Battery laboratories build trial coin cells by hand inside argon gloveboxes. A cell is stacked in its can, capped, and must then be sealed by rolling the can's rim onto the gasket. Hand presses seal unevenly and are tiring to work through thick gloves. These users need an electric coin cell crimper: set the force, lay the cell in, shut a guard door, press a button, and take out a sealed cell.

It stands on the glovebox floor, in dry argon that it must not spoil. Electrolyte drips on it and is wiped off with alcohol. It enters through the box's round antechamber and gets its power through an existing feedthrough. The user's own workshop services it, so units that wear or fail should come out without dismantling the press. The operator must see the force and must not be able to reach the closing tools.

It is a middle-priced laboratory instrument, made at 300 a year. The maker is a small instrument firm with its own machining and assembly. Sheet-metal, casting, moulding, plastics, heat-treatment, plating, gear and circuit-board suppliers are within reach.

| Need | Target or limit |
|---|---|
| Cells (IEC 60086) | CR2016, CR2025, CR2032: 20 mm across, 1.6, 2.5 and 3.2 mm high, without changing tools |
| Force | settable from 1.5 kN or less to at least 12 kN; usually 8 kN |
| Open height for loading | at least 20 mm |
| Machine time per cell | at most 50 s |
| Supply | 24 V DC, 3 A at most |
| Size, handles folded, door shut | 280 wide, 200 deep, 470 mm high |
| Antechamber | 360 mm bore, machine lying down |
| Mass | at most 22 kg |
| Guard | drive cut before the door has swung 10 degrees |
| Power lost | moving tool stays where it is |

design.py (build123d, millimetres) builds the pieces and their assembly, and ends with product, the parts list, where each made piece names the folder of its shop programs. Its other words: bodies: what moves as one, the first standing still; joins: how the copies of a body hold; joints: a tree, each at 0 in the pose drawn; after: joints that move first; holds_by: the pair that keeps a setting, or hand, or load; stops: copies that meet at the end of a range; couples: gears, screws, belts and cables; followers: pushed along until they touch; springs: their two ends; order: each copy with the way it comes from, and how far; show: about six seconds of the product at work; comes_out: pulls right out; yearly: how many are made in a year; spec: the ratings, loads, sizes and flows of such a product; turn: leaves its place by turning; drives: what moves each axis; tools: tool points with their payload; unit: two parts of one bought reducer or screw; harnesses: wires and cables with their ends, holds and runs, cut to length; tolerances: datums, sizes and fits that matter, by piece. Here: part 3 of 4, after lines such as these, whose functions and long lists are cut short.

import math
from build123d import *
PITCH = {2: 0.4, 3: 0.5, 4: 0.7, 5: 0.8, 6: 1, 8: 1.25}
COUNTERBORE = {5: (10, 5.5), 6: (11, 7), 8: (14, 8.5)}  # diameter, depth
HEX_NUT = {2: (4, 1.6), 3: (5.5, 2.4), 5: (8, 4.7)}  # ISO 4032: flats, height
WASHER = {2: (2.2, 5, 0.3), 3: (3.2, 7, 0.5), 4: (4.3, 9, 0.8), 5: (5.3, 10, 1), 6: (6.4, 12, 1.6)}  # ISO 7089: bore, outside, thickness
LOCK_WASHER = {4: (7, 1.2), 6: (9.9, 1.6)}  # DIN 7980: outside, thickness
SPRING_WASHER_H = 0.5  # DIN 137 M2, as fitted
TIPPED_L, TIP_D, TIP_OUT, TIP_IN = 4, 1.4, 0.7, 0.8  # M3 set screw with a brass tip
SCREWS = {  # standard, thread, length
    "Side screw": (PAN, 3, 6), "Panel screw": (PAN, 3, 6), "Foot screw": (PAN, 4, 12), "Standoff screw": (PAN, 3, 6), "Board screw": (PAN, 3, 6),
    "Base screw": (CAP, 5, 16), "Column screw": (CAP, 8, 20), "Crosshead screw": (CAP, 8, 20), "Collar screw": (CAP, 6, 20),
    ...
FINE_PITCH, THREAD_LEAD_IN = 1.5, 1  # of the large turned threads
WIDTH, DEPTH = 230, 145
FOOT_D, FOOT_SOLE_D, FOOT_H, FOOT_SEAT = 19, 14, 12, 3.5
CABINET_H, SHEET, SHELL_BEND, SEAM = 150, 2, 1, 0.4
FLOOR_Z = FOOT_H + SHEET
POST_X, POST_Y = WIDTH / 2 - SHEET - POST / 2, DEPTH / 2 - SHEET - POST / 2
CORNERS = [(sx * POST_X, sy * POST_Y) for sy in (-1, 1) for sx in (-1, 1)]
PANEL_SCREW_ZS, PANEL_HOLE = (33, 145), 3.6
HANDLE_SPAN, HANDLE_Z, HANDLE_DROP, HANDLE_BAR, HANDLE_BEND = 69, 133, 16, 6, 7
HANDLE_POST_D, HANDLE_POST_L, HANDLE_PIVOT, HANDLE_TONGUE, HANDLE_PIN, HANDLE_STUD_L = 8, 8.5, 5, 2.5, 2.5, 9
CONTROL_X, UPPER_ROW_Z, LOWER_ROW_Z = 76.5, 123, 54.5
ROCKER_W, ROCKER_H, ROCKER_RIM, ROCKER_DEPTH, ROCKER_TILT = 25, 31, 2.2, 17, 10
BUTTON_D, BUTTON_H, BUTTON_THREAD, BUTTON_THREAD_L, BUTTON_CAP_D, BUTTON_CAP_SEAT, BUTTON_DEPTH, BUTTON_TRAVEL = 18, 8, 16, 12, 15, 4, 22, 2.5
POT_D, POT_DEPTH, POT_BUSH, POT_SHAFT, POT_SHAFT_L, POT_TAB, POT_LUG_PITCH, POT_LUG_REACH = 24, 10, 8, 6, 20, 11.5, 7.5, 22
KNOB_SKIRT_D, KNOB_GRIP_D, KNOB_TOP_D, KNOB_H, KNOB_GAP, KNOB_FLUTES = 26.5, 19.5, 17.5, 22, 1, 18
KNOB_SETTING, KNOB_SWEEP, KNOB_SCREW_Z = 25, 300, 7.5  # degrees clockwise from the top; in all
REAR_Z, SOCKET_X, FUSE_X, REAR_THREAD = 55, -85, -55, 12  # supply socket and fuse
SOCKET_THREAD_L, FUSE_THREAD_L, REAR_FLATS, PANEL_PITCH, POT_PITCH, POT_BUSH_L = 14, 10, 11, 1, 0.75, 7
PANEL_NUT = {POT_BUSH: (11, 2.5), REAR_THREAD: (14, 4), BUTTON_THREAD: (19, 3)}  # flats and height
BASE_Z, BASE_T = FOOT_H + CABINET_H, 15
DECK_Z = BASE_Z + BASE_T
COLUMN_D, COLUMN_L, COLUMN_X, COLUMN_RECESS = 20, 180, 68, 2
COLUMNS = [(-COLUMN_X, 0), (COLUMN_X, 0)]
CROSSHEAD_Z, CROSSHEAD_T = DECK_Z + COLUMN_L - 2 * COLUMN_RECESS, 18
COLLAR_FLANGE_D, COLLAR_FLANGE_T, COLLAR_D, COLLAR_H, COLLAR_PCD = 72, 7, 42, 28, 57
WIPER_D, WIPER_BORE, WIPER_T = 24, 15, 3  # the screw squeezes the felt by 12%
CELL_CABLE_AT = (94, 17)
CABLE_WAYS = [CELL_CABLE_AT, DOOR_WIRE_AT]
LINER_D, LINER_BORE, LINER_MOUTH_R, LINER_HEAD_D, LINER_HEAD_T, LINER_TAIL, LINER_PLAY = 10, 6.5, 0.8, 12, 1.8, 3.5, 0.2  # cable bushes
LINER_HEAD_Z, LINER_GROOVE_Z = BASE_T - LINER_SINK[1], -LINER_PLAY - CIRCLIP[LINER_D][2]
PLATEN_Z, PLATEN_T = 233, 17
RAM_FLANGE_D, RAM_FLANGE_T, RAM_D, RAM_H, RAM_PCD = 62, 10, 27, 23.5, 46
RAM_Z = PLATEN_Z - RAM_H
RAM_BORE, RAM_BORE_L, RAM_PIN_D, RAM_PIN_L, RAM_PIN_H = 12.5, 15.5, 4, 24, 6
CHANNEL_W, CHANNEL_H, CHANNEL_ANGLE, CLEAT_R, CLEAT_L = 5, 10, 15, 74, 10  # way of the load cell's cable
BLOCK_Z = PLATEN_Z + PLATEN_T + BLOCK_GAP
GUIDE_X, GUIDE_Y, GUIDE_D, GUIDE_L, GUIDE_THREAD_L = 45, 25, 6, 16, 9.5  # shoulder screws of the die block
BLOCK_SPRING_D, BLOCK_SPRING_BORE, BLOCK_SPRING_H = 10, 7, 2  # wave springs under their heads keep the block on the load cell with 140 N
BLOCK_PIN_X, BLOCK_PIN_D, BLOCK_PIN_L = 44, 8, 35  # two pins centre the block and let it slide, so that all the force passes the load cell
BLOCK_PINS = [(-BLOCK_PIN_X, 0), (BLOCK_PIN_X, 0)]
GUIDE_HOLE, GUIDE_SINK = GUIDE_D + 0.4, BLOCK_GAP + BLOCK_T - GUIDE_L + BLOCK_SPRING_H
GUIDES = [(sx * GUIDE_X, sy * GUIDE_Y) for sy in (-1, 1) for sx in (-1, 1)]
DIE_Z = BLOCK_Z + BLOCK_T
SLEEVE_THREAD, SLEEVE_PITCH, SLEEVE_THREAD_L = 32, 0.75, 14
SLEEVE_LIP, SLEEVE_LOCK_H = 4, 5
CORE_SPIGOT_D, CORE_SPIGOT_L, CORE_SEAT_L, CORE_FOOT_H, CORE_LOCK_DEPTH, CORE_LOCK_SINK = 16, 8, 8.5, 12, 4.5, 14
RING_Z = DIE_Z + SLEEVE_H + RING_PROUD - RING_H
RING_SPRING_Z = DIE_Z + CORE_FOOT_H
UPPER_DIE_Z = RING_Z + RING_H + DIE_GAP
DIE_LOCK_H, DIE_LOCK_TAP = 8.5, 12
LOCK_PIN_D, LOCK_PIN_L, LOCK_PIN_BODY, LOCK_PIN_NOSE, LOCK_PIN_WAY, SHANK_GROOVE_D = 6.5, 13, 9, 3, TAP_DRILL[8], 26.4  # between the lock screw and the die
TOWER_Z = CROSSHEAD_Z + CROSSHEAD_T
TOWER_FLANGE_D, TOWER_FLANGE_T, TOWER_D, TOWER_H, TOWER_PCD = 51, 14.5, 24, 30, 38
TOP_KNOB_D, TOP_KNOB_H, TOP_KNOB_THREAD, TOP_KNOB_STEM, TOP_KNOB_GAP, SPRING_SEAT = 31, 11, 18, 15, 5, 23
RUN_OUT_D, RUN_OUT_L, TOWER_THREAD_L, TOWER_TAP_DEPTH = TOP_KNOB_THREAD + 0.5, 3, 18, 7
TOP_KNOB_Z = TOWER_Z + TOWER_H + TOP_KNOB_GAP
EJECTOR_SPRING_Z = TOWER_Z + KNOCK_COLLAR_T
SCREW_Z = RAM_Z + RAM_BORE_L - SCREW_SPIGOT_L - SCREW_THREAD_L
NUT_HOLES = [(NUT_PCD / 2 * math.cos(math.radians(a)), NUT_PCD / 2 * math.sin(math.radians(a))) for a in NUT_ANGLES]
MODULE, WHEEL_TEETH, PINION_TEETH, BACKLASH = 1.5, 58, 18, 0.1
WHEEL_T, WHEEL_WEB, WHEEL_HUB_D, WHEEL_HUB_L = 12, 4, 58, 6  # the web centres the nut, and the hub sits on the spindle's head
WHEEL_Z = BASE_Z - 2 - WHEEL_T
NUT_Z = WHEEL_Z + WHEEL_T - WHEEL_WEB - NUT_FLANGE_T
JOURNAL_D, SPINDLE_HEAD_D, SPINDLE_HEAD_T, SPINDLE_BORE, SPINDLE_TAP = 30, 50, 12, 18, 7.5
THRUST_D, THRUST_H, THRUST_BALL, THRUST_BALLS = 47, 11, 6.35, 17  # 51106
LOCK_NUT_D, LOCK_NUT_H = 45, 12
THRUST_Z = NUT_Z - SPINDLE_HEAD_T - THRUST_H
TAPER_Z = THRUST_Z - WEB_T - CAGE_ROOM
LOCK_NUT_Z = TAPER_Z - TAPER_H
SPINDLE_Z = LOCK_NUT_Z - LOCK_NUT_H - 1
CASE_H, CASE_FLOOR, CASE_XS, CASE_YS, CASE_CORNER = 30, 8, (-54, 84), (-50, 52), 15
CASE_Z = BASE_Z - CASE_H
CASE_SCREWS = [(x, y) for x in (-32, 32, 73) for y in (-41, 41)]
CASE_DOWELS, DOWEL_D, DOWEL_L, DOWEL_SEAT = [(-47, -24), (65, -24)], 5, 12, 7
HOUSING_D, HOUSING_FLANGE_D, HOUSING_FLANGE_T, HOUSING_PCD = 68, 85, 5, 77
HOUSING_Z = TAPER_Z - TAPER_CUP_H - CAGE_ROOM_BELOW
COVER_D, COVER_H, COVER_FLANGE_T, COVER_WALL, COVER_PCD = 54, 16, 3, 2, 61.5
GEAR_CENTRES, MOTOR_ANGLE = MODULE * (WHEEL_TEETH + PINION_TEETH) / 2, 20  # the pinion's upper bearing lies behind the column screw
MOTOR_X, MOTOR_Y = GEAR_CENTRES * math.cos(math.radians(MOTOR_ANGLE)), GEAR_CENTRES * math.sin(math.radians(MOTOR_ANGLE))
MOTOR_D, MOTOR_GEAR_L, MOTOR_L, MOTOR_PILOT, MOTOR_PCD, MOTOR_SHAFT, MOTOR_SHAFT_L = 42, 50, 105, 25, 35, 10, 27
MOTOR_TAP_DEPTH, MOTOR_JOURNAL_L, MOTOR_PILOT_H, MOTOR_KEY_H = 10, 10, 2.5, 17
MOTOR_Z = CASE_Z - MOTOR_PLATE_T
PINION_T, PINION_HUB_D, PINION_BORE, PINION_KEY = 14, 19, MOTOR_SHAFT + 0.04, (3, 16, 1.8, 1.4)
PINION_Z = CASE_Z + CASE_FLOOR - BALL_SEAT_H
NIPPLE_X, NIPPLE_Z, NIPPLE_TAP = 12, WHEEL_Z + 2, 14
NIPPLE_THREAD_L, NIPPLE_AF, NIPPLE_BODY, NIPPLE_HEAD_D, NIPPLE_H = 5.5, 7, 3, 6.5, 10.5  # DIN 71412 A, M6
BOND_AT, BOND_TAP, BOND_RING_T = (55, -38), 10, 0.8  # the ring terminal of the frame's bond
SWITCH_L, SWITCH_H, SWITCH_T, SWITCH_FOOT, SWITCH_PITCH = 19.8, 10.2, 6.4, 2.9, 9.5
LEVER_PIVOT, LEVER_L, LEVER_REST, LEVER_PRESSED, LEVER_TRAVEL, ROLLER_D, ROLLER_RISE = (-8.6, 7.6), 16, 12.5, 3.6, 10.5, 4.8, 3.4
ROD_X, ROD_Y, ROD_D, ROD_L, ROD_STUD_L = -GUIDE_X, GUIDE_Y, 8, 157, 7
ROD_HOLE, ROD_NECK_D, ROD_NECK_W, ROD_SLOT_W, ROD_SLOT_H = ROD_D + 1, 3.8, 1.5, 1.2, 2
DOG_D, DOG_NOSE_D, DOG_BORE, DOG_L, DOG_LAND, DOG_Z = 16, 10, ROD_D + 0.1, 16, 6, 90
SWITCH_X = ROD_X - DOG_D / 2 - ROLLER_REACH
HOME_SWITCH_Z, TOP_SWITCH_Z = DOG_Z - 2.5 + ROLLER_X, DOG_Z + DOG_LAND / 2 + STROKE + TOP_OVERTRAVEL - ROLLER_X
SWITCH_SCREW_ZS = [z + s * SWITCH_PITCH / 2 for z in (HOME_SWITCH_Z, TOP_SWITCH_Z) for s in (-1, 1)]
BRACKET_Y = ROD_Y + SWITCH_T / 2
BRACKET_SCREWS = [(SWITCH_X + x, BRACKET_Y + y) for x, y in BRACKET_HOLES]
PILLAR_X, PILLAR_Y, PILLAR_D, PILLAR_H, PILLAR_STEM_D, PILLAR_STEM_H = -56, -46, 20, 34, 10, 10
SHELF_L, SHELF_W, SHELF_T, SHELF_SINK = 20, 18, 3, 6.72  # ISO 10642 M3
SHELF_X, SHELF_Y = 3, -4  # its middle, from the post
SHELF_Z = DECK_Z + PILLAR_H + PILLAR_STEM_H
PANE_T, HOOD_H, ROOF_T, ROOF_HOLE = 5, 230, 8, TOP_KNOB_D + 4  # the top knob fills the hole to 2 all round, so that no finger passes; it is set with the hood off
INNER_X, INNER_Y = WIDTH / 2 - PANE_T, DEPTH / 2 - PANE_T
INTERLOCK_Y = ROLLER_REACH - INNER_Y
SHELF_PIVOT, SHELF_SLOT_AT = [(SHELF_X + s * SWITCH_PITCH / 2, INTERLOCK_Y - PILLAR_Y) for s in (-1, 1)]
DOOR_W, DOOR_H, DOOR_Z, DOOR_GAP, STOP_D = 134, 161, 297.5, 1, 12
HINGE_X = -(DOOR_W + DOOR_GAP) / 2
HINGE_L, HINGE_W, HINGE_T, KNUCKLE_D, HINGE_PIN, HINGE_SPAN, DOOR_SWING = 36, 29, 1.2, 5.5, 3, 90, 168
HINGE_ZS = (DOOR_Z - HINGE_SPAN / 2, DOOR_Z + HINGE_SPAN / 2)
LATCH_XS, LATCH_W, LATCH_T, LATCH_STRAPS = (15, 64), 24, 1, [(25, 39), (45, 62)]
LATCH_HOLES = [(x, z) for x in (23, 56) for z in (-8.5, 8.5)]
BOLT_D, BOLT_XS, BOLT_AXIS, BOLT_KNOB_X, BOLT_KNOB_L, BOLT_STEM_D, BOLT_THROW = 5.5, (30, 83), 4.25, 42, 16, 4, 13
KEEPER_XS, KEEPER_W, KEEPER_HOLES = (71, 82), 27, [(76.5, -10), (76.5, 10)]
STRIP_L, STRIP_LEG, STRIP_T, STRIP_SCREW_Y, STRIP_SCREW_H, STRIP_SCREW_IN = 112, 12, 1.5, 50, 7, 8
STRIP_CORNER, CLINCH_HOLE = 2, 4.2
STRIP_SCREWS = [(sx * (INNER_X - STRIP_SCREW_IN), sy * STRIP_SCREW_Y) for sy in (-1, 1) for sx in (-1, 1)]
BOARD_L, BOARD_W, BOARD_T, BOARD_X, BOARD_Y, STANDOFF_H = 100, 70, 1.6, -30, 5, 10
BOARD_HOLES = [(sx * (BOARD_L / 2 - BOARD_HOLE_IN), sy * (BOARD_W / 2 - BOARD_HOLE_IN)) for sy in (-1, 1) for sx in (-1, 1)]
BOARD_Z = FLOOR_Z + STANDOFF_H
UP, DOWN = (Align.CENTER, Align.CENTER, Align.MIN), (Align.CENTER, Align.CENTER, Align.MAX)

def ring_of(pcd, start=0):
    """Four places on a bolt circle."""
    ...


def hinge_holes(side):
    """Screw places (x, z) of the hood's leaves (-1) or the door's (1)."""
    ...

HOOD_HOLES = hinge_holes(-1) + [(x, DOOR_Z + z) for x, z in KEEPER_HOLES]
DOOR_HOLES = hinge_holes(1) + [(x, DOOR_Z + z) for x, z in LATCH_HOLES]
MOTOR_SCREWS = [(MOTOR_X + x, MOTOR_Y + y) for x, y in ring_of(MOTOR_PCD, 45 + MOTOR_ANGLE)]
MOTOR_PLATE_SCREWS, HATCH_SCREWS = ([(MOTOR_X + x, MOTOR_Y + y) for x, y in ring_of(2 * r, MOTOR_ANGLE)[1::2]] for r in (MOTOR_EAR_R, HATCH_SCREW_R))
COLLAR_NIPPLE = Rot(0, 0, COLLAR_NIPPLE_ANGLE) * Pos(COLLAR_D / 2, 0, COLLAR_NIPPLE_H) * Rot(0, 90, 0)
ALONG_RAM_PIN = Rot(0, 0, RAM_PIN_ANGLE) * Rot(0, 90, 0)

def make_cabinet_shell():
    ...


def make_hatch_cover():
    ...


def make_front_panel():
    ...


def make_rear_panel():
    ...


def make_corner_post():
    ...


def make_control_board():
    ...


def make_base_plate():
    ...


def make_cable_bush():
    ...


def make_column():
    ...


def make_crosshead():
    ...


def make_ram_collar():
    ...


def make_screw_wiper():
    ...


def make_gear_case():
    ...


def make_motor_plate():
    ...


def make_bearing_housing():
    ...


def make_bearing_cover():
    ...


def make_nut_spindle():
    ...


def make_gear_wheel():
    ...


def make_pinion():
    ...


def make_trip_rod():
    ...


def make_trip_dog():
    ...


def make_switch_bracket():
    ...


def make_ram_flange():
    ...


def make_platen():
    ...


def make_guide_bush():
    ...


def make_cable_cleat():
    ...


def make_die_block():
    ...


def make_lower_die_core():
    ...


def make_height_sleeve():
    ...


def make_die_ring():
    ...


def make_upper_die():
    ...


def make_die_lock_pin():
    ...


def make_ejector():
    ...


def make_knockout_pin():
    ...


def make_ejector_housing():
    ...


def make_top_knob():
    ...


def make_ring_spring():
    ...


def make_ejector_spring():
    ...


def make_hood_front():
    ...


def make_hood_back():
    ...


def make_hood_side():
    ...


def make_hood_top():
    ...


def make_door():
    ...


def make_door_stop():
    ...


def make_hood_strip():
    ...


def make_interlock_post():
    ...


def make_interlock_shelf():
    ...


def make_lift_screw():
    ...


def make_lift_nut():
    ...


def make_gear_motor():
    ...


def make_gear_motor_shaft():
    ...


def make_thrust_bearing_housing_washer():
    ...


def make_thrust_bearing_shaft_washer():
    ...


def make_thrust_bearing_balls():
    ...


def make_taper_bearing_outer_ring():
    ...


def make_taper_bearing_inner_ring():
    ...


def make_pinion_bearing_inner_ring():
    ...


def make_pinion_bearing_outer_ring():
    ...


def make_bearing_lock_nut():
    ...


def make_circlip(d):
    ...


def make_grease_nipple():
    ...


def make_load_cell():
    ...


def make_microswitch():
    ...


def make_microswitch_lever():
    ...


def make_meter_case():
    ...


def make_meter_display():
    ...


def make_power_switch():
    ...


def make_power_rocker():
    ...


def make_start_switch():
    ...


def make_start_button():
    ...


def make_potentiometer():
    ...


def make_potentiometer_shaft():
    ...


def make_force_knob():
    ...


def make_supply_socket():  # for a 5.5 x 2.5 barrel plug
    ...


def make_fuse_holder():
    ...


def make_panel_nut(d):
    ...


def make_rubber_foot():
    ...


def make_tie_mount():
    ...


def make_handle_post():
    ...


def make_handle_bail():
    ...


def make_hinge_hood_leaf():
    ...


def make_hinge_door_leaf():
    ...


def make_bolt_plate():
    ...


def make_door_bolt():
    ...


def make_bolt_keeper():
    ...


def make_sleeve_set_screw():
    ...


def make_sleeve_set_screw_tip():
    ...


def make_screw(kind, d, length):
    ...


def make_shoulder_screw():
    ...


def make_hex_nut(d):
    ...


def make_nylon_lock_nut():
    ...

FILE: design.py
def make_board_standoff():
    flats = HEX_NUT[3][0]
    with BuildPart() as standoff:
        Cylinder(0.59 * flats, STANDOFF_H, align=UP)
        chamfer(standoff.edges().filter_by(GeomType.CIRCLE), 0.08 * flats)
        with BuildSketch():
            RegularPolygon(flats / 2, 6, major_radius=False, rotation=30)
        extrude(amount=STANDOFF_H, mode=Mode.INTERSECT)
        Hole(3 / 2)
    return standoff.part


def make_washer(d):
    bore, outside, thick = WASHER[d]
    with BuildPart() as washer:
        Cylinder(outside / 2, thick, align=UP)
        Hole(bore / 2)
    return washer.part


def make_spring_washer():
    bore, outside, _ = WASHER[2]
    with BuildPart() as washer:
        Cylinder(outside / 2, SPRING_WASHER_H, align=UP)
        Hole(bore / 2)
    return washer.part


def make_block_spring():
    with BuildPart() as spring:
        Cylinder(BLOCK_SPRING_D / 2, BLOCK_SPRING_H, align=UP)
        Hole(BLOCK_SPRING_BORE / 2)
    return spring.part


def make_lock_washer(d):
    outside, thick = LOCK_WASHER[d]
    with BuildPart() as washer:
        Cylinder(outside / 2, thick, align=UP)
        Hole(outside / 2 - thick)
        with Locations(Location((outside / 2, 0, thick / 2), (30, 0, 0))):
            Box(d, 0.3, d, mode=Mode.SUBTRACT)
    return washer.part


def make_clinch_nut():
    with BuildPart() as nut:
        Cylinder(6.3 / 2, 1.5, align=UP)
        Cylinder(CLINCH_HOLE / 2, 0.9, align=DOWN)
        Hole(3 / 2)
    return nut.part


def make_parallel_key(width, length):
    with BuildPart() as key:
        with BuildSketch():
            SlotOverall(length, width)
        extrude(amount=width)
        chamfer(key.edges().group_by(Axis.Z)[0] + key.edges().group_by(Axis.Z)[-1], 0.2)
    return key.part


def make_dowel(d, length):
    with BuildPart() as dowel:
        Cylinder(d / 2, length, align=UP)
        chamfer(dowel.edges().filter_by(GeomType.CIRCLE), d / 10)
    return dowel.part


def make_spring_pin():
    with BuildPart() as pin:
        Cylinder(RAM_PIN_D / 2, RAM_PIN_L, align=DOWN)
        chamfer(pin.edges().filter_by(GeomType.CIRCLE), 0.4)
        Hole(RAM_PIN_D / 2 - 0.8)
        Box(0.5, RAM_PIN_D, RAM_PIN_L, align=(Align.CENTER, Align.MAX, Align.MAX), mode=Mode.SUBTRACT)
    return pin.part


# ---------------------------------------------------------------- places

FLIP, TO_FRONT, TO_REAR, TO_RIGHT = Rot(180, 0, 0), Rot(90, 0, 0), Rot(-90, 0, 0), Rot(0, 90, 0)
SIDES = (Rot(0, 0, 0), Rot(0, 0, 180))  # left, then right


def front(x, z, out=0):
    """On the front face: x to the right, y up, z outward."""
    return Pos(x, -DEPTH / 2 - out, z) * TO_FRONT


def rear(x, z, out=0):
    return Rot(0, 0, 180) * front(-x, z, out)


def left(y, z, out=0):
    return Pos(-WIDTH / 2 - out, y, z) * Rot(0, 0, -90) * TO_FRONT


def on_tip(name):
    """Places a clamping screw by its tip instead of its head."""
    return Pos(0, 0, SCREWS[name][2])


MESH = Rot(0, 0, MOTOR_ANGLE + 180 / WHEEL_TEETH)  # a gap of the wheel faces the pinion
MOTOR_AXIS = Pos(MOTOR_X, MOTOR_Y) * Rot(0, 0, MOTOR_ANGLE)
CHANNEL = Pos(0, 0, PLATEN_Z) * Rot(0, 0, CHANNEL_ANGLE)
HOME_SWITCH = Location(Plane((SWITCH_X, ROD_Y, HOME_SWITCH_Z), x_dir=(0, 0, -1), z_dir=(0, -1, 0)))
TOP_SWITCH = Location(Plane((SWITCH_X, ROD_Y, TOP_SWITCH_Z), x_dir=(0, 0, 1), z_dir=(0, 1, 0)))
DOOR_SWITCH = Pos(PILLAR_X + SHELF_X, INTERLOCK_Y, SHELF_Z + SHELF_T + SWITCH_T / 2) * FLIP
SWITCH_SEATS = [Pos(SWITCH_X, ROD_Y - SWITCH_T / 2, z) * TO_FRONT for z in SWITCH_SCREW_ZS]
INTERLOCK_SEATS = [Pos(PILLAR_X + x, PILLAR_Y + y, SHELF_Z + SHELF_T + SWITCH_T) for x, y in (SHELF_PIVOT, SHELF_SLOT_AT)]
UNDER_SLOT = INTERLOCK_SEATS[1] * Pos(0, 0, -SWITCH_T - SHELF_T) * FLIP
ON_WASHER, ON_SPRING_WASHER = Pos(0, 0, WASHER[2][2]), Pos(0, 0, WASHER[2][2] + SPRING_WASHER_H)
FORCE_KNOB = front(-CONTROL_X, UPPER_ROW_Z, KNOB_GAP) * Rot(0, 0, -KNOB_SETTING)
STANDOFFS = [(BOARD_X + x, BOARD_Y + y) for x, y in BOARD_HOLES]
COLLAR_SEAT_Z = DECK_Z + COLLAR_FLANGE_T
DIE_LOCK = Pos(0, -SHANK_GROOVE_D / 2 - LOCK_PIN_L, CROSSHEAD_Z + DIE_LOCK_H) * TO_FRONT
SLEEVE_LOCK = Pos(0, SLEEVE_THREAD / 2, DIE_Z + SLEEVE_LOCK_H) * TO_REAR
BOND = Pos(*BOND_AT, CASE_Z - BOND_RING_T) * FLIP
TIE_MOUNTS = [
    left(5, LOWER_ROW_Z, -SHEET) * FLIP,  # supply
    front(0, 80, -SHEET) * FLIP,  # panel controls
    Pos(-92, -15, BASE_Z) * FLIP,  # door switch
    Pos(CELL_CABLE_AT[0], 20, FLOOR_Z),  # load cell, at the end of its loop
    Pos(74, 60, FLOOR_Z),  # load cell, behind the hatch
]

if __name__ == "__main__":
    corner_post, rubber_foot, column, guide_bush = make_corner_post(), make_rubber_foot(), make_column(), make_guide_bush()
    handle_post, handle_bail, hood_side, hood_strip = make_handle_post(), make_handle_bail(), make_hood_side(), make_hood_strip()
    hood_leaf, door_leaf, microswitch, lever = make_hinge_hood_leaf(), make_hinge_door_leaf(), make_microswitch(), make_microswitch_lever()
    by_size = {size: make_screw(*size) for size in set(SCREWS.values())}
    screws = {name: by_size[size] for name, size in SCREWS.items()}
    washer, lock_washer = {d: make_washer(d) for d in WASHER}, {d: make_lock_washer(d) for d in LOCK_WASHER}
    handle_nut, lock_nut, spring_washer, bush_circlip = make_hex_nut(5), make_nylon_lock_nut(), make_spring_washer(), make_circlip(LINER_D)
    inner_ring, outer_ring = make_pinion_bearing_inner_ring(), make_pinion_bearing_outer_ring()
    clinch_nut, dowel, guide_screw, cable_bush = make_clinch_nut(), make_dowel(DOWEL_D, DOWEL_L), make_shoulder_screw(), make_cable_bush()
    standoff, rear_nut, tie_mount = make_board_standoff(), make_panel_nut(REAR_THREAD), make_tie_mount()
    block_pin, block_spring, nipple = make_dowel(BLOCK_PIN_D, BLOCK_PIN_L), make_block_spring(), make_grease_nipple()

    assembly = Compound(children=[
        Pos(0, 0, FOOT_H) * make_cabinet_shell(),  # Cabinet shell-1
        MOTOR_AXIS * Pos(0, 0, FOOT_H - SHEET) * make_hatch_cover(),  # Hatch cover-1
        *[Pos(x, y, FOOT_H - SHEET) * FLIP * screws["Hatch screw"] for x, y in HATCH_SCREWS],  # Hatch screw
        *[Pos(x, y, FLOOR_Z) * corner_post for x, y in CORNERS],  # Corner post
        *[side * left(y, z) * screws["Side screw"] for side in SIDES for y in (-POST_Y, POST_Y) for z in PANEL_SCREW_ZS],  # Side screw
        *[Pos(x, y) * rubber_foot for x, y in CORNERS],  # Rubber foot
        *[Pos(x, y, FOOT_H - FOOT_SEAT) * FLIP * screws["Foot screw"] for x, y in CORNERS],  # Foot screw
        *[side * left(s * HANDLE_SPAN / 2, HANDLE_Z) * handle_post for side in SIDES for s in (-1, 1)],  # Handle post
        *[side * left(0, HANDLE_Z, HANDLE_PIVOT) * handle_bail for side in SIDES],  # Handle bail
        *[side * left(s * HANDLE_SPAN / 2, HANDLE_Z, -SHEET) * FLIP * washer[5] for side in SIDES for s in (-1, 1)],  # Handle washer
        *[side * left(s * HANDLE_SPAN / 2, HANDLE_Z, -SHEET - WASHER[5][2]) * FLIP * handle_nut for side in SIDES for s in (-1, 1)],  # Handle nut
        front(0, 0, -SHEET) * make_front_panel(),  # Front panel-1
        front(0, 0, -DEPTH) * make_rear_panel(),  # Rear panel-1
        *[face(x, z) * screws["Panel screw"] for face in (front, rear) for x in (-POST_X, POST_X) for z in PANEL_SCREW_ZS],  # Panel screw
        front(0, UPPER_ROW_Z) * make_meter_case(),  # Meter case-1
        front(0, UPPER_ROW_Z) * make_meter_display(),  # Meter display-1
        front(-CONTROL_X, UPPER_ROW_Z) * make_potentiometer(),  # Potentiometer-1
        front(-CONTROL_X, UPPER_ROW_Z) * make_potentiometer_shaft(),  # Potentiometer shaft-1
        front(-CONTROL_X, UPPER_ROW_Z) * make_panel_nut(POT_BUSH),  # Potentiometer nut-1
        FORCE_KNOB * make_force_knob(),  # Force knob-1
        FORCE_KNOB * Pos(0, -POT_SHAFT / 2, KNOB_SCREW_Z) * TO_FRONT * on_tip("Knob set screw") * screws["Knob set screw"],  # Knob set screw-1
        front(-CONTROL_X, LOWER_ROW_Z) * make_power_switch(),  # Power switch-1
        front(-CONTROL_X, LOWER_ROW_Z) * Rot(-ROCKER_TILT, 0, 0) * make_power_rocker(),  # Power rocker-1
        front(CONTROL_X, LOWER_ROW_Z) * make_start_switch(),  # Start switch-1
        front(CONTROL_X, LOWER_ROW_Z) * make_start_button(),  # Start button-1
        front(CONTROL_X, LOWER_ROW_Z, -SHEET) * FLIP * make_panel_nut(BUTTON_THREAD),  # Start switch nut-1
        rear(SOCKET_X, REAR_Z) * make_supply_socket(),  # Supply socket-1
        rear(SOCKET_X, REAR_Z, -SHEET) * FLIP * rear_nut,  # Supply socket nut-1
        rear(FUSE_X, REAR_Z) * make_fuse_holder(),  # Fuse holder-1
        rear(FUSE_X, REAR_Z, -SHEET) * FLIP * rear_nut,  # Fuse holder nut-1
        *[Pos(x, y, FLOOR_Z) * standoff for x, y in STANDOFFS],  # Board standoff
        *[Pos(x, y, FOOT_H) * FLIP * screws["Standoff screw"] for x, y in STANDOFFS],  # Standoff screw
        Pos(BOARD_X, BOARD_Y, BOARD_Z) * make_control_board(),  # Control board-1
        *[Pos(x, y, BOARD_Z + BOARD_T) * screws["Board screw"] for x, y in STANDOFFS],  # Board screw
        *[place * tie_mount for place in TIE_MOUNTS],  # Tie mount

        Pos(0, 0, BASE_Z) * make_base_plate(),  # Base plate-1
        *[Pos(x, y, BASE_Z) * cable_bush for x, y in CABLE_WAYS],  # Cable bush
        *[Pos(x, y, BASE_Z + LINER_GROOVE_Z) * bush_circlip for x, y in CABLE_WAYS],  # Bush circlip
        *[Pos(x, y, DECK_Z - COUNTERBORE[5][1]) * screws["Base screw"] for x, y in CORNERS],  # Base screw
        *[Pos(x, y, DECK_Z - COLUMN_RECESS) * column for x, y in COLUMNS],  # Column
        *[Pos(x, y, BASE_Z + COUNTERBORE[8][1]) * FLIP * screws["Column screw"] for x, y in COLUMNS],  # Column screw
        Pos(0, 0, CROSSHEAD_Z) * make_crosshead(),  # Crosshead-1
        *[Pos(x, y, TOWER_Z - COUNTERBORE[8][1]) * screws["Crosshead screw"] for x, y in COLUMNS],  # Crosshead screw
        Pos(0, 0, DECK_Z) * make_ram_collar(),  # Ram collar-1
        Pos(0, 0, DECK_Z + COLLAR_H - WIPER_T) * make_screw_wiper(),  # Screw wiper-1
        *[Pos(x, y, COLLAR_SEAT_Z) * washer[6] for x, y in ring_of(COLLAR_PCD)],  # Collar washer
        *[Pos(x, y, COLLAR_SEAT_Z + WASHER[6][2]) * lock_washer[6] for x, y in ring_of(COLLAR_PCD)],  # Collar lock washer
        *[Pos(x, y, COLLAR_SEAT_Z + WASHER[6][2] + LOCK_WASHER[6][1]) * screws["Collar screw"] for x, y in ring_of(COLLAR_PCD)],  # Collar screw

        Pos(0, 0, CASE_Z) * make_gear_case(),  # Gear case-1
        *[Pos(x, y, BASE_Z - DOWEL_L / 2) * dowel for x, y in CASE_DOWELS],  # Case dowel
        *[Pos(x, y, CASE_Z + COUNTERBORE[6][1]) * FLIP * screws["Case screw"] for x, y in CASE_SCREWS],  # Case screw
        Pos(0, 0, HOUSING_Z) * make_bearing_housing(),  # Bearing housing-1
        *[Pos(x, y, CASE_Z) * FLIP * screws["Housing screw"] for x, y in ring_of(HOUSING_PCD, 45)],  # Housing screw
        Pos(0, 0, THRUST_Z) * make_thrust_bearing_housing_washer(),  # Thrust bearing housing washer-1
        Pos(0, 0, THRUST_Z + THRUST_H / 2) * make_thrust_bearing_balls(),  # Thrust bearing balls-1

        Pos(0, 0, THRUST_Z + THRUST_H) * FLIP * make_thrust_bearing_shaft_washer(),  # Thrust bearing shaft washer-1
        Pos(0, 0, TAPER_Z) * FLIP * make_taper_bearing_outer_ring(),  # Taper bearing outer ring-1
        Pos(0, 0, TAPER_Z) * FLIP * make_taper_bearing_inner_ring(),  # Taper bearing inner ring-1
        Pos(0, 0, SPINDLE_Z) * MESH * make_nut_spindle(),  # Nut spindle-1
        Pos(0, 0, NUT_Z) * MESH * make_lift_nut(),  # Lift nut-1
        Pos(0, 0, LOCK_NUT_Z) * FLIP * make_bearing_lock_nut(),  # Bearing lock nut-1
        Pos(0, 0, HOUSING_Z) * make_bearing_cover(),  # Bearing cover-1
        *[Pos(x, y, HOUSING_Z - COVER_FLANGE_T) * FLIP * screws["Cover screw"] for x, y in ring_of(COVER_PCD, 45)],  # Cover screw
        Pos(0, 0, WHEEL_Z) * MESH * make_gear_wheel(),  # Gear wheel-1
        *[MESH * Pos(x, y, WHEEL_Z + WHEEL_T) * screws["Wheel screw"] for x, y in NUT_HOLES],  # Wheel screw
        MOTOR_AXIS * Pos(0, 0, MOTOR_Z) * make_gear_motor(),  # Gear motor-1
        MOTOR_AXIS * Pos(0, 0, MOTOR_Z) * make_gear_motor_shaft(),  # Gear motor shaft-1
        MOTOR_AXIS * Pos(0, 0, MOTOR_Z) * make_motor_plate(),  # Motor plate-1
        *[Pos(x, y, CASE_Z) * screws["Motor screw"] for x, y in MOTOR_SCREWS],  # Motor screw
        *[Pos(x, y, MOTOR_Z) * FLIP * screws["Motor plate screw"] for x, y in MOTOR_PLATE_SCREWS],  # Motor plate screw
        MOTOR_AXIS * Pos(0, 0, PINION_Z) * make_pinion(),  # Pinion-1
        MOTOR_AXIS * Pos(MOTOR_SHAFT / 2 - PINION_KEY[2], 0, MOTOR_Z + MOTOR_KEY_H) * TO_RIGHT * make_parallel_key(*PINION_KEY[:2]),  # Pinion key-1
        *[Pos(MOTOR_X, MOTOR_Y, z) * inner_ring for z in (PINION_Z, BASE_Z)],  # Pinion bearing inner ring
        *[Pos(MOTOR_X, MOTOR_Y, z) * outer_ring for z in (PINION_Z, BASE_Z)],  # Pinion bearing outer ring
        Pos(NIPPLE_X, CASE_YS[1], NIPPLE_Z) * TO_REAR * nipple,  # Grease nipple-1
        Pos(0, 0, DECK_Z) * COLLAR_NIPPLE * nipple,  # Grease nipple-2
        BOND * washer[4],  # Bond washer-1
        BOND * Pos(0, 0, WASHER[4][2]) * lock_washer[4],  # Bond lock washer-1
        BOND * Pos(0, 0, WASHER[4][2] + LOCK_WASHER[4][1]) * screws["Bond screw"],  # Bond screw-1
        Pos(0, 0, SCREW_Z) * make_lift_screw(),  # Lift screw-1

        Pos(0, 0, RAM_Z) * make_ram_flange(),  # Ram flange-1
        Pos(0, 0, RAM_Z + RAM_PIN_H) * ALONG_RAM_PIN * Pos(0, 0, RAM_PIN_L / 2) * make_spring_pin(),  # Ram pin-1
        *[Pos(x, y, PLATEN_Z - RAM_FLANGE_T) * FLIP * screws["Flange screw"] for x, y in ring_of(RAM_PCD, 45)],  # Flange screw
        Pos(0, 0, PLATEN_Z) * make_platen(),  # Platen-1
        *[Pos(x, y, PLATEN_Z) * guide_bush for x, y in COLUMNS],  # Guide bush
        CHANNEL * make_load_cell(),  # Load cell-1
        CHANNEL * Location(Plane.YZ.offset(CLEAT_R)) * make_cable_cleat(),  # Cable cleat-1
        Pos(0, 0, BLOCK_Z) * make_die_block(),  # Die block-1
        *[Pos(x, y, PLATEN_Z + 1) * block_pin for x, y in BLOCK_PINS],  # Block pin
        *[Pos(x, y, DIE_Z - GUIDE_SINK) * block_spring for x, y in GUIDES],  # Block spring
        *[Pos(x, y, PLATEN_Z + PLATEN_T) * guide_screw for x, y in GUIDES],  # Shoulder screw
        Pos(ROD_X, ROD_Y, PLATEN_Z) * make_trip_rod(),  # Trip rod-1
        Pos(ROD_X, ROD_Y, DOG_Z) * make_trip_dog(),  # Trip dog-1
        Pos(ROD_X, ROD_Y + ROD_D / 2, DOG_Z) * TO_REAR * on_tip("Dog set screw") * screws["Dog set screw"],  # Dog set screw-1
        Pos(SWITCH_X, BRACKET_Y, BASE_Z) * make_switch_bracket(),  # Switch bracket-1
        *[Pos(x, y, BASE_Z - SHEET) * FLIP * washer[4] for x, y in BRACKET_SCREWS],  # Bracket washer
        *[Pos(x, y, BASE_Z - SHEET - WASHER[4][2]) * FLIP * screws["Bracket screw"] for x, y in BRACKET_SCREWS],  # Bracket screw
        *[place * microswitch for place in (HOME_SWITCH, TOP_SWITCH)],  # Limit switch
        HOME_SWITCH * Pos(*LEVER_PIVOT) * Rot(0, 0, LEVER_PRESSED) * lever,  # Limit switch lever-1
        TOP_SWITCH * Pos(*LEVER_PIVOT) * Rot(0, 0, LEVER_REST) * lever,  # Limit switch lever-2
        *[seat * washer[2] for seat in SWITCH_SEATS + INTERLOCK_SEATS],  # Switch washer
        *[seat * ON_WASHER * spring_washer for seat in SWITCH_SEATS + INTERLOCK_SEATS],  # Switch spring washer
        *[seat * ON_SPRING_WASHER * screws["Switch screw"] for seat in SWITCH_SEATS],  # Switch screw

        Pos(0, 0, DIE_Z) * make_lower_die_core(),  # Lower die core-1
        Pos(0, CORE_SPIGOT_D / 2, DIE_Z - CORE_LOCK_DEPTH) * TO_REAR * on_tip("Core set screw") * screws["Core set screw"],  # Core set screw-1
        Pos(0, 0, RING_SPRING_Z) * make_ring_spring(),  # Ring spring-1
        Pos(0, 0, RING_Z) * make_die_ring(),  # Die ring-1
        Pos(0, 0, DIE_Z) * make_height_sleeve(),  # Height sleeve-1
        SLEEVE_LOCK * make_sleeve_set_screw(),  # Sleeve set screw-1
        SLEEVE_LOCK * make_sleeve_set_screw_tip(),  # Sleeve set screw tip-1
        Pos(0, 0, UPPER_DIE_Z) * make_upper_die(),  # Upper die-1
        DIE_LOCK * FLIP * make_die_lock_pin(),  # Die lock pin-1
        DIE_LOCK * on_tip("Die lock screw") * screws["Die lock screw"],  # Die lock screw-1
        Pos(0, 0, UPPER_DIE_Z) * make_ejector(),  # Ejector-1
        Pos(0, 0, TOWER_Z) * make_knockout_pin(),  # Knockout pin-1
        Pos(0, 0, EJECTOR_SPRING_Z) * make_ejector_spring(),  # Ejector spring-1
        Pos(0, 0, TOWER_Z) * make_ejector_housing(),  # Ejector housing-1
        *[Pos(x, y, TOWER_Z + TOWER_FLANGE_T) * screws["Ejector housing screw"] for x, y in ring_of(TOWER_PCD)],  # Ejector housing screw
        Pos(0, 0, TOP_KNOB_Z) * make_top_knob(),  # Top knob-1

        Pos(PILLAR_X, PILLAR_Y, DECK_Z) * make_interlock_post(),  # Interlock post-1
        Pos(PILLAR_X, PILLAR_Y, BASE_Z) * FLIP * screws["Post screw"],  # Post screw-1
        Pos(PILLAR_X, PILLAR_Y, SHELF_Z) * make_interlock_shelf(),  # Interlock shelf-1
        Pos(PILLAR_X, PILLAR_Y, SHELF_Z + SHELF_T) * screws["Shelf screw"],  # Shelf screw-1
        DOOR_SWITCH * microswitch,  # Interlock switch-1
        DOOR_SWITCH * Pos(*LEVER_PIVOT) * Rot(0, 0, LEVER_PRESSED) * lever,  # Interlock switch lever-1
        INTERLOCK_SEATS[0] * ON_SPRING_WASHER * screws["Interlock screw"],  # Interlock screw-1
        INTERLOCK_SEATS[1] * ON_SPRING_WASHER * screws["Interlock setting screw"],  # Interlock setting screw-1
        UNDER_SLOT * washer[2],  # Interlock nut washer-1
        UNDER_SLOT * ON_WASHER * make_hex_nut(2),  # Interlock nut-1
        *[side * Pos(-INNER_X, 0, DECK_Z) * hood_strip for side in SIDES],  # Hood strip
        *[side * Pos(STRIP_T - INNER_X, s * STRIP_SCREW_Y, DECK_Z + STRIP_SCREW_H) * TO_RIGHT * clinch_nut for side in SIDES for s in (-1, 1)],  # Clinch nut
        *[Pos(x, y, DECK_Z + STRIP_T) * screws["Strip screw"] for x, y in STRIP_SCREWS],  # Strip screw
        front(0, DECK_Z, -PANE_T) * make_hood_front(),  # Hood front-1
        rear(0, DECK_Z, -PANE_T) * make_hood_back(),  # Hood back-1
        *[side * left(0, DECK_Z, -PANE_T) * hood_side for side in SIDES],  # Hood side
        Pos(0, 0, DECK_Z + HOOD_H) * make_hood_top(),  # Hood top-1
        *[side * left(s * STRIP_SCREW_Y, DECK_Z + STRIP_SCREW_H) * washer[3] for side in SIDES for s in (-1, 1)],  # Hood washer
        *[side * left(s * STRIP_SCREW_Y, DECK_Z + STRIP_SCREW_H, WASHER[3][2]) * screws["Hood screw"] for side in SIDES for s in (-1, 1)],  # Hood screw
        front(DOOR_W / 2 + DOOR_GAP / 2, DOOR_Z - DOOR_H / 2 - DOOR_GAP / 2, -2 * PANE_T) * make_door_stop(),  # Door stop-1
        front(0, DOOR_Z, -PANE_T) * make_door(),  # Door-1
        *[front(HINGE_X, z) * hood_leaf for z in HINGE_ZS],  # Hinge hood leaf
        *[front(HINGE_X, z) * door_leaf for z in HINGE_ZS],  # Hinge door leaf
        front(0, DOOR_Z) * make_bolt_plate(),  # Bolt plate-1
        front(0, DOOR_Z, BOLT_AXIS) * make_door_bolt(),  # Door bolt-1
        front(0, DOOR_Z) * make_bolt_keeper(),  # Bolt keeper-1
        *[front(x, z, HINGE_T) * screws["Hinge screw"] for x, z in hinge_holes(-1) + hinge_holes(1)],  # Hinge screw
        *[front(x, DOOR_Z + z, LATCH_T) * screws["Bolt plate screw"] for x, z in LATCH_HOLES],  # Bolt plate screw
        *[front(x, DOOR_Z + z, LATCH_T) * screws["Keeper screw"] for x, z in KEEPER_HOLES],  # Keeper screw
        *[front(x, z, -PANE_T) * FLIP * washer[3] for x, z in HOOD_HOLES],  # Hood nut washer
        *[front(x, z, -PANE_T) * FLIP * washer[3] for x, z in DOOR_HOLES],  # Door nut washer
        *[front(x, z, -PANE_T - WASHER[3][2]) * FLIP * lock_nut for x, z in HOOD_HOLES],  # Hood nut
        *[front(x, z, -PANE_T - WASHER[3][2]) * FLIP * lock_nut for x, z in DOOR_HOLES],  # Door nut
    ])


# ---------------------------------------------------------------- product


def made(name, material, finish, **more):
    return {name: {"folder": name.lower().replace(" ", "_"), "material": material, "finish": finish, **more}}


def bought(name, material, finish, grams, **more):
    return {"bought": name, "material": material, "finish": finish, "grams": grams, **more}


def standard(name, *pieces):
    return {piece: {"bought": name, "finish": "stainless steel"} for piece in pieces}


def thread(male, d, pitch, z0, z1, x=0, y=0):
    return {"male": male, "d": d, "pitch": pitch, "from": [x, y, z0], "to": [x, y, z1]}


def panel_nut_threads(d, pitch=PANEL_PITCH):
    return [thread(False, d, pitch, 0, PANEL_NUT[d][1])]


def copies(name, last, first=1):
    return [f"{name}-{k}" for k in range(first, last + 1)]


def put(what, way, travel, **more):
    return {"put": [what] if isinstance(what, str) else what, "from": way, "travel": travel, **more}


def point(place, x=0, y=0, z=0):
    return [round(v, 3) for v in (place * Pos(x, y, z)).position]


ABOVE, BELOW, AHEAD, BEHIND, LEFT, RIGHT = [0, 0, 1], [0, 0, -1], [0, -1, 0], [0, 1, 0], [-1, 0, 0], [1, 0, 0]
BLUE = "#0f2f6e paint"
MOTOR = "planetary gear motor 42 mm, 24 V 15 W, 76:1, 49 rpm, 2.2 N m rated, gearhead for 5 N m, with suppression capacitors"
BALL_SCREW = "ball screw and nut 16 x 5, thread 110 long, 13.5 kN dynamic, 29.9 kN static, one end machined to order"
THRUST_BEARING, TAPER_BEARING = "thrust ball bearing 51106, 30 x 47 x 11", "taper roller bearing 32006, 30 x 55 x 17"
MICROSWITCH = "subminiature microswitch with roller lever, 20 x 10, 5 A, solder tags"
METER = "three-digit LED panel meter 48 x 29, 0 to 10 V, supply 5 V 20 mA"
POTENTIOMETER = "rotary potentiometer 24 mm, 10k linear, round shaft 20, M8"
ROCKER = "lit rocker switch 31 x 25, 2-pole, 16 A, lamp 24 V"
BUTTON = "push button 16 mm, momentary, green, 3 A"
SOCKET, FUSE = "DC barrel socket 5.5 x 2.5 for panels, M12, 24 V 5 A", "panel fuse holder M12 with fuse 5 x 20, T 2 A"
HANDLE, HINGE, BOLT = "folding handle, 69 centres, M5 studs, 250 N", "butt hinge 36 x 29 x 1.2, stainless", "barrel bolt 49 x 24 with keeper, stainless"
TIPPED_SCREW = "set screw with brass tip M3 x 4, socket 1.5"
STEEL, STAINLESS = "steel C45", "stainless steel 304"
SCREW_FINISH = {**dict.fromkeys(("Case screw", "Column screw", "Crosshead screw", "Wheel screw", "Motor screw", "Motor plate screw"), "blackened steel"), "Core set screw": "brass"}

PIECES = {
    **made("Cabinet shell", "steel DC01", BLUE),
    **made("Front panel", "steel DC01", BLUE),
    **made("Rear panel", "steel DC01", BLUE),
    **made("Hatch cover", "steel DC01", BLUE),
    **made("Corner post", "mild steel S235", "zinc steel"),
    **made("Control board", "FR4", "green plastic"),
    **made("Base plate", STEEL, "chrome"),
    **made("Cable bush", "acetal (POM)", "white plastic"),
    **made("Column", STEEL, "chrome"),
    **made("Crosshead", "alloy steel 42CrMo4", "chrome"),  # quenched and tempered as sold
    **made("Ram collar", STEEL, "chrome"),
    **made("Screw wiper", "felt", "black felt"),
    **made("Gear case", "aluminium 6061-T6", "aluminium"),
    **made("Bearing housing", STEEL, "blackened steel"),
    **made("Bearing cover", "aluminium 6061-T6", "aluminium"),
    **made("Nut spindle", STEEL, "steel"),
    **made("Motor plate", "mild steel S235", "zinc steel"),
    **made("Gear wheel", "alloy steel 42CrMo4", "steel"),
    **made("Pinion", "alloy steel 42CrMo4", "steel"),
    **made("Ram flange", STEEL, "nickel"),
    **made("Platen", STEEL, "chrome", threads=[thread(False, 5, PITCH[5], 0, PLATEN_T, x, y) for x, y in GUIDES + ring_of(RAM_PCD, 45)]),
    **made("Guide bush", "brass C360", "brass"),
    **made("Cable cleat", "rubber NBR", "black rubber"),
    **made("Die block", STEEL, "chrome"),
    **made("Trip rod", "stainless steel 303", "stainless steel", threads=[thread(True, 5, PITCH[5], ROD_NECK_W, ROD_STUD_L)]),
    **made("Trip dog", "brass C360", "brass"),
    **made("Switch bracket", "steel DC01", "zinc steel"),
    **made("Lower die core", "bearing steel 100Cr6", "ground steel", threads=[thread(True, SLEEVE_THREAD, SLEEVE_PITCH, 0, CORE_FOOT_H)]),
    **made("Height sleeve", "alloy steel 42CrMo4", "nickel", threads=[thread(False, SLEEVE_THREAD, SLEEVE_PITCH, 0, SLEEVE_THREAD_L)]),
    **made("Die ring", "tool steel D2", "ground steel"),
    **made("Ring spring", STAINLESS, "stainless steel"),
    **made("Upper die", "tool steel D2", "ground steel"),
    **made("Die lock pin", "brass C360", "brass"),
    **made("Ejector", "PTFE", "white plastic"),
    **made("Knockout pin", "stainless steel 303", "stainless steel"),
    **made("Ejector spring", "spring steel", "blackened steel"),  # EN 10270-1 DH wire, ends closed and ground
    **made("Ejector housing", "stainless steel 303", "stainless steel", threads=[thread(False, TOP_KNOB_THREAD, FINE_PITCH, TOWER_H - RUN_OUT_L, TOWER_H - TOWER_THREAD_L)]),
    **made("Top knob", STEEL, "chrome", threads=[thread(True, TOP_KNOB_THREAD, FINE_PITCH, -RUN_OUT_L, -TOP_KNOB_STEM)]),
    **made("Interlock post", "stainless steel 303", "stainless steel"),
    **made("Interlock shelf", STAINLESS, "stainless steel"),
    **made("Hood strip", STAINLESS, "stainless steel"),
    **made("Hood front", "PETG", "clear"),
    **made("Hood back", "PETG", "clear"),
    **made("Hood side", "PETG", "clear"),
    **made("Hood top", "PETG", "clear"),
    **made("Door", "PETG", "clear"),
    **made("Door stop", "PETG", "clear"),
    "Gear motor": bought(MOTOR, "steel", "zinc steel", 640, threads=[thread(False, 4, PITCH[4], 0, -MOTOR_TAP_DEPTH, x, y) for x, y in ring_of(MOTOR_PCD, 45)]),
    "Gear motor shaft": bought(MOTOR, STEEL, "steel", 22),
    "Lift screw": bought(BALL_SCREW, "bearing steel", "steel", 170),
    "Lift nut": bought(BALL_SCREW, "bearing steel", "grey steel", 220),
    "Thrust bearing housing washer": bought(THRUST_BEARING, "bearing steel 100Cr6", "ground steel", 25.5),
    "Thrust bearing balls": bought(THRUST_BEARING, "bearing steel 100Cr6", "bright steel", 17.2),
    "Thrust bearing shaft washer": bought(THRUST_BEARING, "bearing steel 100Cr6", "ground steel", 26.2),
    "Taper bearing outer ring": bought(TAPER_BEARING, "bearing steel 100Cr6", "ground steel", 56),
    "Taper bearing inner ring": bought(TAPER_BEARING, "bearing steel 100Cr6", "ground steel", 114),
    "Bearing lock nut": bought("precision lock nut M30 x 1.5, 45 x 12, radial screws", "alloy steel 42CrMo4", "blackened steel", 78, threads=[thread(False, JOURNAL_D, FINE_PITCH, 0, LOCK_NUT_H)]),
    "Pinion key": bought("parallel key DIN6885 A 3 x 3 x 16, steel C45", STEEL, "bright steel", 1.1),
    "Bush circlip": bought("shaft circlip DIN 471 10 x 1, groove 9.6 x 1.1", "spring steel", "blackened steel", 0.43, flexible=True),
    **{f"Pinion bearing {ring} ring": {"bought": "BEARING 6803", "finish": "ground steel"} for ring in ("inner", "outer")},
    "Ram pin": bought("slotted spring pin ISO 8752 4 x 24, heavy duty, 11.24 kN", "spring steel", "steel", 1.4),
    "Grease nipple": bought("grease nipple M6, DIN 71412 A, straight", "zinc steel", "zinc steel", 3.1, threads=[thread(True, 6, PITCH[6], -NIPPLE_THREAD_L, 0)]),
    "Load cell": bought("button load cell 2000 kg, 32 x 21, 2 mV/V, with screened lead", "stainless steel 17-4PH", "stainless steel", 95),
    "Shoulder screw": bought("shoulder screw 6 x 16, M5, ISO 7379, 12.9", "alloy steel 12.9", "blackened steel", 7.3, threads=[thread(True, 5, PITCH[5], 0, -GUIDE_THREAD_L)]),
    "Block spring": bought("crest-to-crest wave spring 10 x 7, 4 free, 35 N at 2", "stainless spring steel 301", "stainless steel", 0.2),
    "Sleeve set screw": bought(TIPPED_SCREW, "steel, 45H", "black steel", 0.12, threads=[thread(True, 3, PITCH[3], TIP_OUT, TIPPED_L)]),
    "Sleeve set screw tip": bought(TIPPED_SCREW, "brass", "brass", 0.02),
    "Limit switch": bought(MICROSWITCH, "pbt", "black plastic", 1.6),
    "Limit switch lever": bought(MICROSWITCH, "stainless steel 301", "stainless steel", 0.25),
    "Interlock switch": bought(MICROSWITCH, "pbt", "light grey plastic", 1.6),
    "Interlock switch lever": bought(MICROSWITCH, "stainless steel 301", "stainless steel", 0.25),
    "Meter case": bought(METER, "ABS", "black plastic", 13),
    "Meter display": bought(METER, "epoxy", "#5d6268 plastic", 6),
    "Potentiometer": bought(POTENTIOMETER, "zinc steel", "zinc steel", 20, threads=[thread(True, POT_BUSH, POT_PITCH, -SHEET / 2, POT_BUSH_L - SHEET)]),
    "Potentiometer shaft": bought(POTENTIOMETER, "aluminium", "aluminium", 2),
    "Potentiometer nut": bought(POTENTIOMETER, "brass", "nickel", 1.2, threads=panel_nut_threads(POT_BUSH, POT_PITCH)),
    "Force knob": bought("skirted fluted control knob 26.5 x 22 for a 6 mm shaft, brass insert", "ABS", "#9b9d98 plastic", 8,
                         threads=[{"male": False, "d": 3, "pitch": PITCH[3], "from": [0, -POT_SHAFT / 2, KNOB_SCREW_Z], "to": [0, -POT_SHAFT / 2 - 9, KNOB_SCREW_Z]}]),
    "Power switch": bought(ROCKER, "pa66", "black plastic", 11),
    "Power rocker": bought(ROCKER, "pc", "#e0261f plastic", 4),
    "Start switch": bought(BUTTON, "pa66", "black plastic", 7, threads=[thread(True, BUTTON_THREAD, PANEL_PITCH, 0, -BUTTON_THREAD_L)]),
    "Start button": bought(BUTTON, "pc", "#0cbf78 plastic", 1),
    "Start switch nut": bought(BUTTON, "brass", "nickel", 2.4, threads=panel_nut_threads(BUTTON_THREAD)),
    "Supply socket": bought(SOCKET, "pa6", "black plastic", 2.6, threads=[thread(True, REAR_THREAD, PANEL_PITCH, 0, -SOCKET_THREAD_L)]),
    "Supply socket nut": bought(SOCKET, "brass", "nickel", 2, threads=panel_nut_threads(REAR_THREAD)),
    "Fuse holder": bought(FUSE, "bakelite", "black plastic", 6, threads=[thread(True, REAR_THREAD, PANEL_PITCH, 0, -FUSE_THREAD_L)]),
    "Fuse holder nut": bought(FUSE, "brass", "nickel", 2, threads=panel_nut_threads(REAR_THREAD)),
    "Board standoff": bought("hexagon standoff M3 x 10, female-female, 5.5 across flats, brass", "brass", "brass", 1.7, threads=[thread(False, 3, PITCH[3], 0, STANDOFF_H)]),
    "Tie mount": bought("self-adhesive cable tie mount 19 x 19", "pa66", "white plastic", 0.8),
    "Rubber foot": bought("rubber foot 19 x 12 with steel washer, screw hole M4, 9 kg", "rubber", "black rubber", 3.6),
    "Handle post": bought(HANDLE, "steel", "chrome", 5.5, threads=[thread(True, 5, PITCH[5], 0, -HANDLE_STUD_L)]),
    "Handle bail": bought(HANDLE, "steel", "chrome", 29),
    "Hinge hood leaf": bought(HINGE, STAINLESS, "stainless steel", 8),
    "Hinge door leaf": bought(HINGE, STAINLESS, "stainless steel", 6),
    "Bolt plate": bought(BOLT, STAINLESS, "stainless steel", 12),
    "Door bolt": bought(BOLT, STAINLESS, "stainless steel", 12),
    "Bolt keeper": bought(BOLT, STAINLESS, "stainless steel", 3.5),
    "Bond lock washer": bought("spring lock washer M4, DIN 7980, square section, 4.1 x 7 x 1.2", "zinc steel", "zinc steel", 0.2),
    "Collar lock washer": bought("spring lock washer M6, DIN 7980, square section, 6.1 x 9.9 x 1.6", "zinc steel", "zinc steel", 0.5),
    **{name: {"bought": f"{kind} M{d}x{length}", "finish": SCREW_FINISH.get(name, "stainless steel")} for name, (kind, d, length) in SCREWS.items()},
    **standard("ISO10511 M3", "Hood nut", "Door nut"),
    **standard("ISO4032 M5", "Handle nut"),
    **standard("ISO4032 M2", "Interlock nut"),
    **standard("ISO7089 M2", "Switch washer", "Interlock nut washer"),
    **standard("DIN137 M2", "Switch spring washer"),
    **standard("ISO7089 M3", "Hood washer", "Hood nut washer", "Door nut washer"),
    **standard("ISO7089 M4", "Bond washer", "Bracket washer"),
    **standard("ISO7089 M5", "Handle washer"),
    **standard("ISO7089 M6", "Collar washer"),
    **standard("ISO2338 5x12", "Case dowel"),
    **standard("ISO2338 8x35", "Block pin"),
    **standard("CLINCH M3", "Clinch nut"),
}

# Medium thread lock goes on the motor, motor plate, wheel, housing and shelf screws, the trip rod's stud, the dog's set screw and the handle nuts;
# low-vapour EP grease on the gears, the spindle's bearings and the lift screw, and oil in the guide bushes and on the block's pins.
# The interlock is set last, with the hood on: the door, with a 0.4 shim taped to it, is shut and pushes the slack switch back;
# its two screws are then tightened from above, through the open door, with an open spanner on the nut.
ORDER = [
    {"group": "motor", "steps": [
        {"put": ["Gear motor-1", "Gear motor shaft-1"]},
        put("Motor plate-1", ABOVE, 35),
        put(copies("Motor screw", 4), ABOVE, 45),
        put("Pinion key-1", point(Rot(0, 0, MOTOR_ANGLE), 1), 30)]},
    {"group": "pinion", "steps": [{"put": ["Pinion-1"]}, put(["Pinion bearing inner ring-1", "Pinion bearing outer ring-1"], BELOW, 10)]},
    {"group": "drive", "steps": [
        {"put": ["Gear case-1"]},
        put(copies("Case dowel", 2), ABOVE, 15),
        put("Bearing housing-1", ABOVE, 80),
        put(copies("Housing screw", 4), BELOW, 55),
        put(["Thrust bearing housing washer-1", "Thrust bearing balls-1", "Thrust bearing shaft washer-1"], ABOVE, 55),
        put("Nut spindle-1", ABOVE, 90),
        put(["Taper bearing outer ring-1", "Taper bearing inner ring-1"], BELOW, 40),
        put("Bearing lock nut-1", BELOW, 20),
        put("Bearing cover-1", BELOW, 25),
        put(copies("Cover screw", 4), BELOW, 30),
        put("@pinion", ABOVE, 35),
        put("Grease nipple-1", BEHIND, 15),
        put(["Lift screw-1", "Lift nut-1"], ABOVE, 80),
        put("Gear wheel-1", ABOVE, 90),
        put(copies("Wheel screw", 6), ABOVE, 95),
        put(["Pinion bearing inner ring-2", "Pinion bearing outer ring-2"], ABOVE, 70)]},  # pressed on with the pinion standing on a mandrel in the motor's place
    {"group": "platen", "steps": [
        {"put": ["Platen-1"]},
        put(copies("Guide bush", 2), BELOW, 25),
        put(copies("Block pin", 2), ABOVE, 25),
        put(["Load cell-1", "Cable cleat-1"], BELOW, 40),
        put("Ram flange-1", BELOW, 20),
        put(copies("Flange screw", 4), BELOW, 40)]},
    {"group": "lower die", "steps": [
        {"put": ["Lower die core-1"]}, put("Ring spring-1", ABOVE, 40), put("Die ring-1", ABOVE, 35), put("Height sleeve-1", ABOVE, 50),
        put(["Sleeve set screw-1", "Sleeve set screw tip-1"], BEHIND, 10)]},
    {"group": "upper die", "steps": [{"put": ["Upper die-1"]}, put("Ejector-1", ABOVE, 35)]},
    {"group": "limit switches", "steps": [
        {"put": ["Switch bracket-1"]},
        *[put([f"Limit switch-{k}", f"Limit switch lever-{k}"], AHEAD, 15) for k in (1, 2)],
        *[put(copies(name, 4), AHEAD, 15) for name in ("Switch washer", "Switch spring washer", "Switch screw")]]},
    {"group": "interlock", "steps": [
        {"put": ["Interlock post-1"]},
        put("Interlock shelf-1", ABOVE, 10),
        put("Shelf screw-1", ABOVE, 15),
        put(["Interlock switch-1", "Interlock switch lever-1"], ABOVE, 15),
        *[put(copies(name, 6, 5), ABOVE, 15) for name in ("Switch washer", "Switch spring washer")],
        put(["Interlock screw-1", "Interlock setting screw-1"], ABOVE, 20),
        *[{"put": [copy], "path": [[0, 0, -5], [15, 0, 0]]} for copy in ("Interlock nut washer-1", "Interlock nut-1")]]},
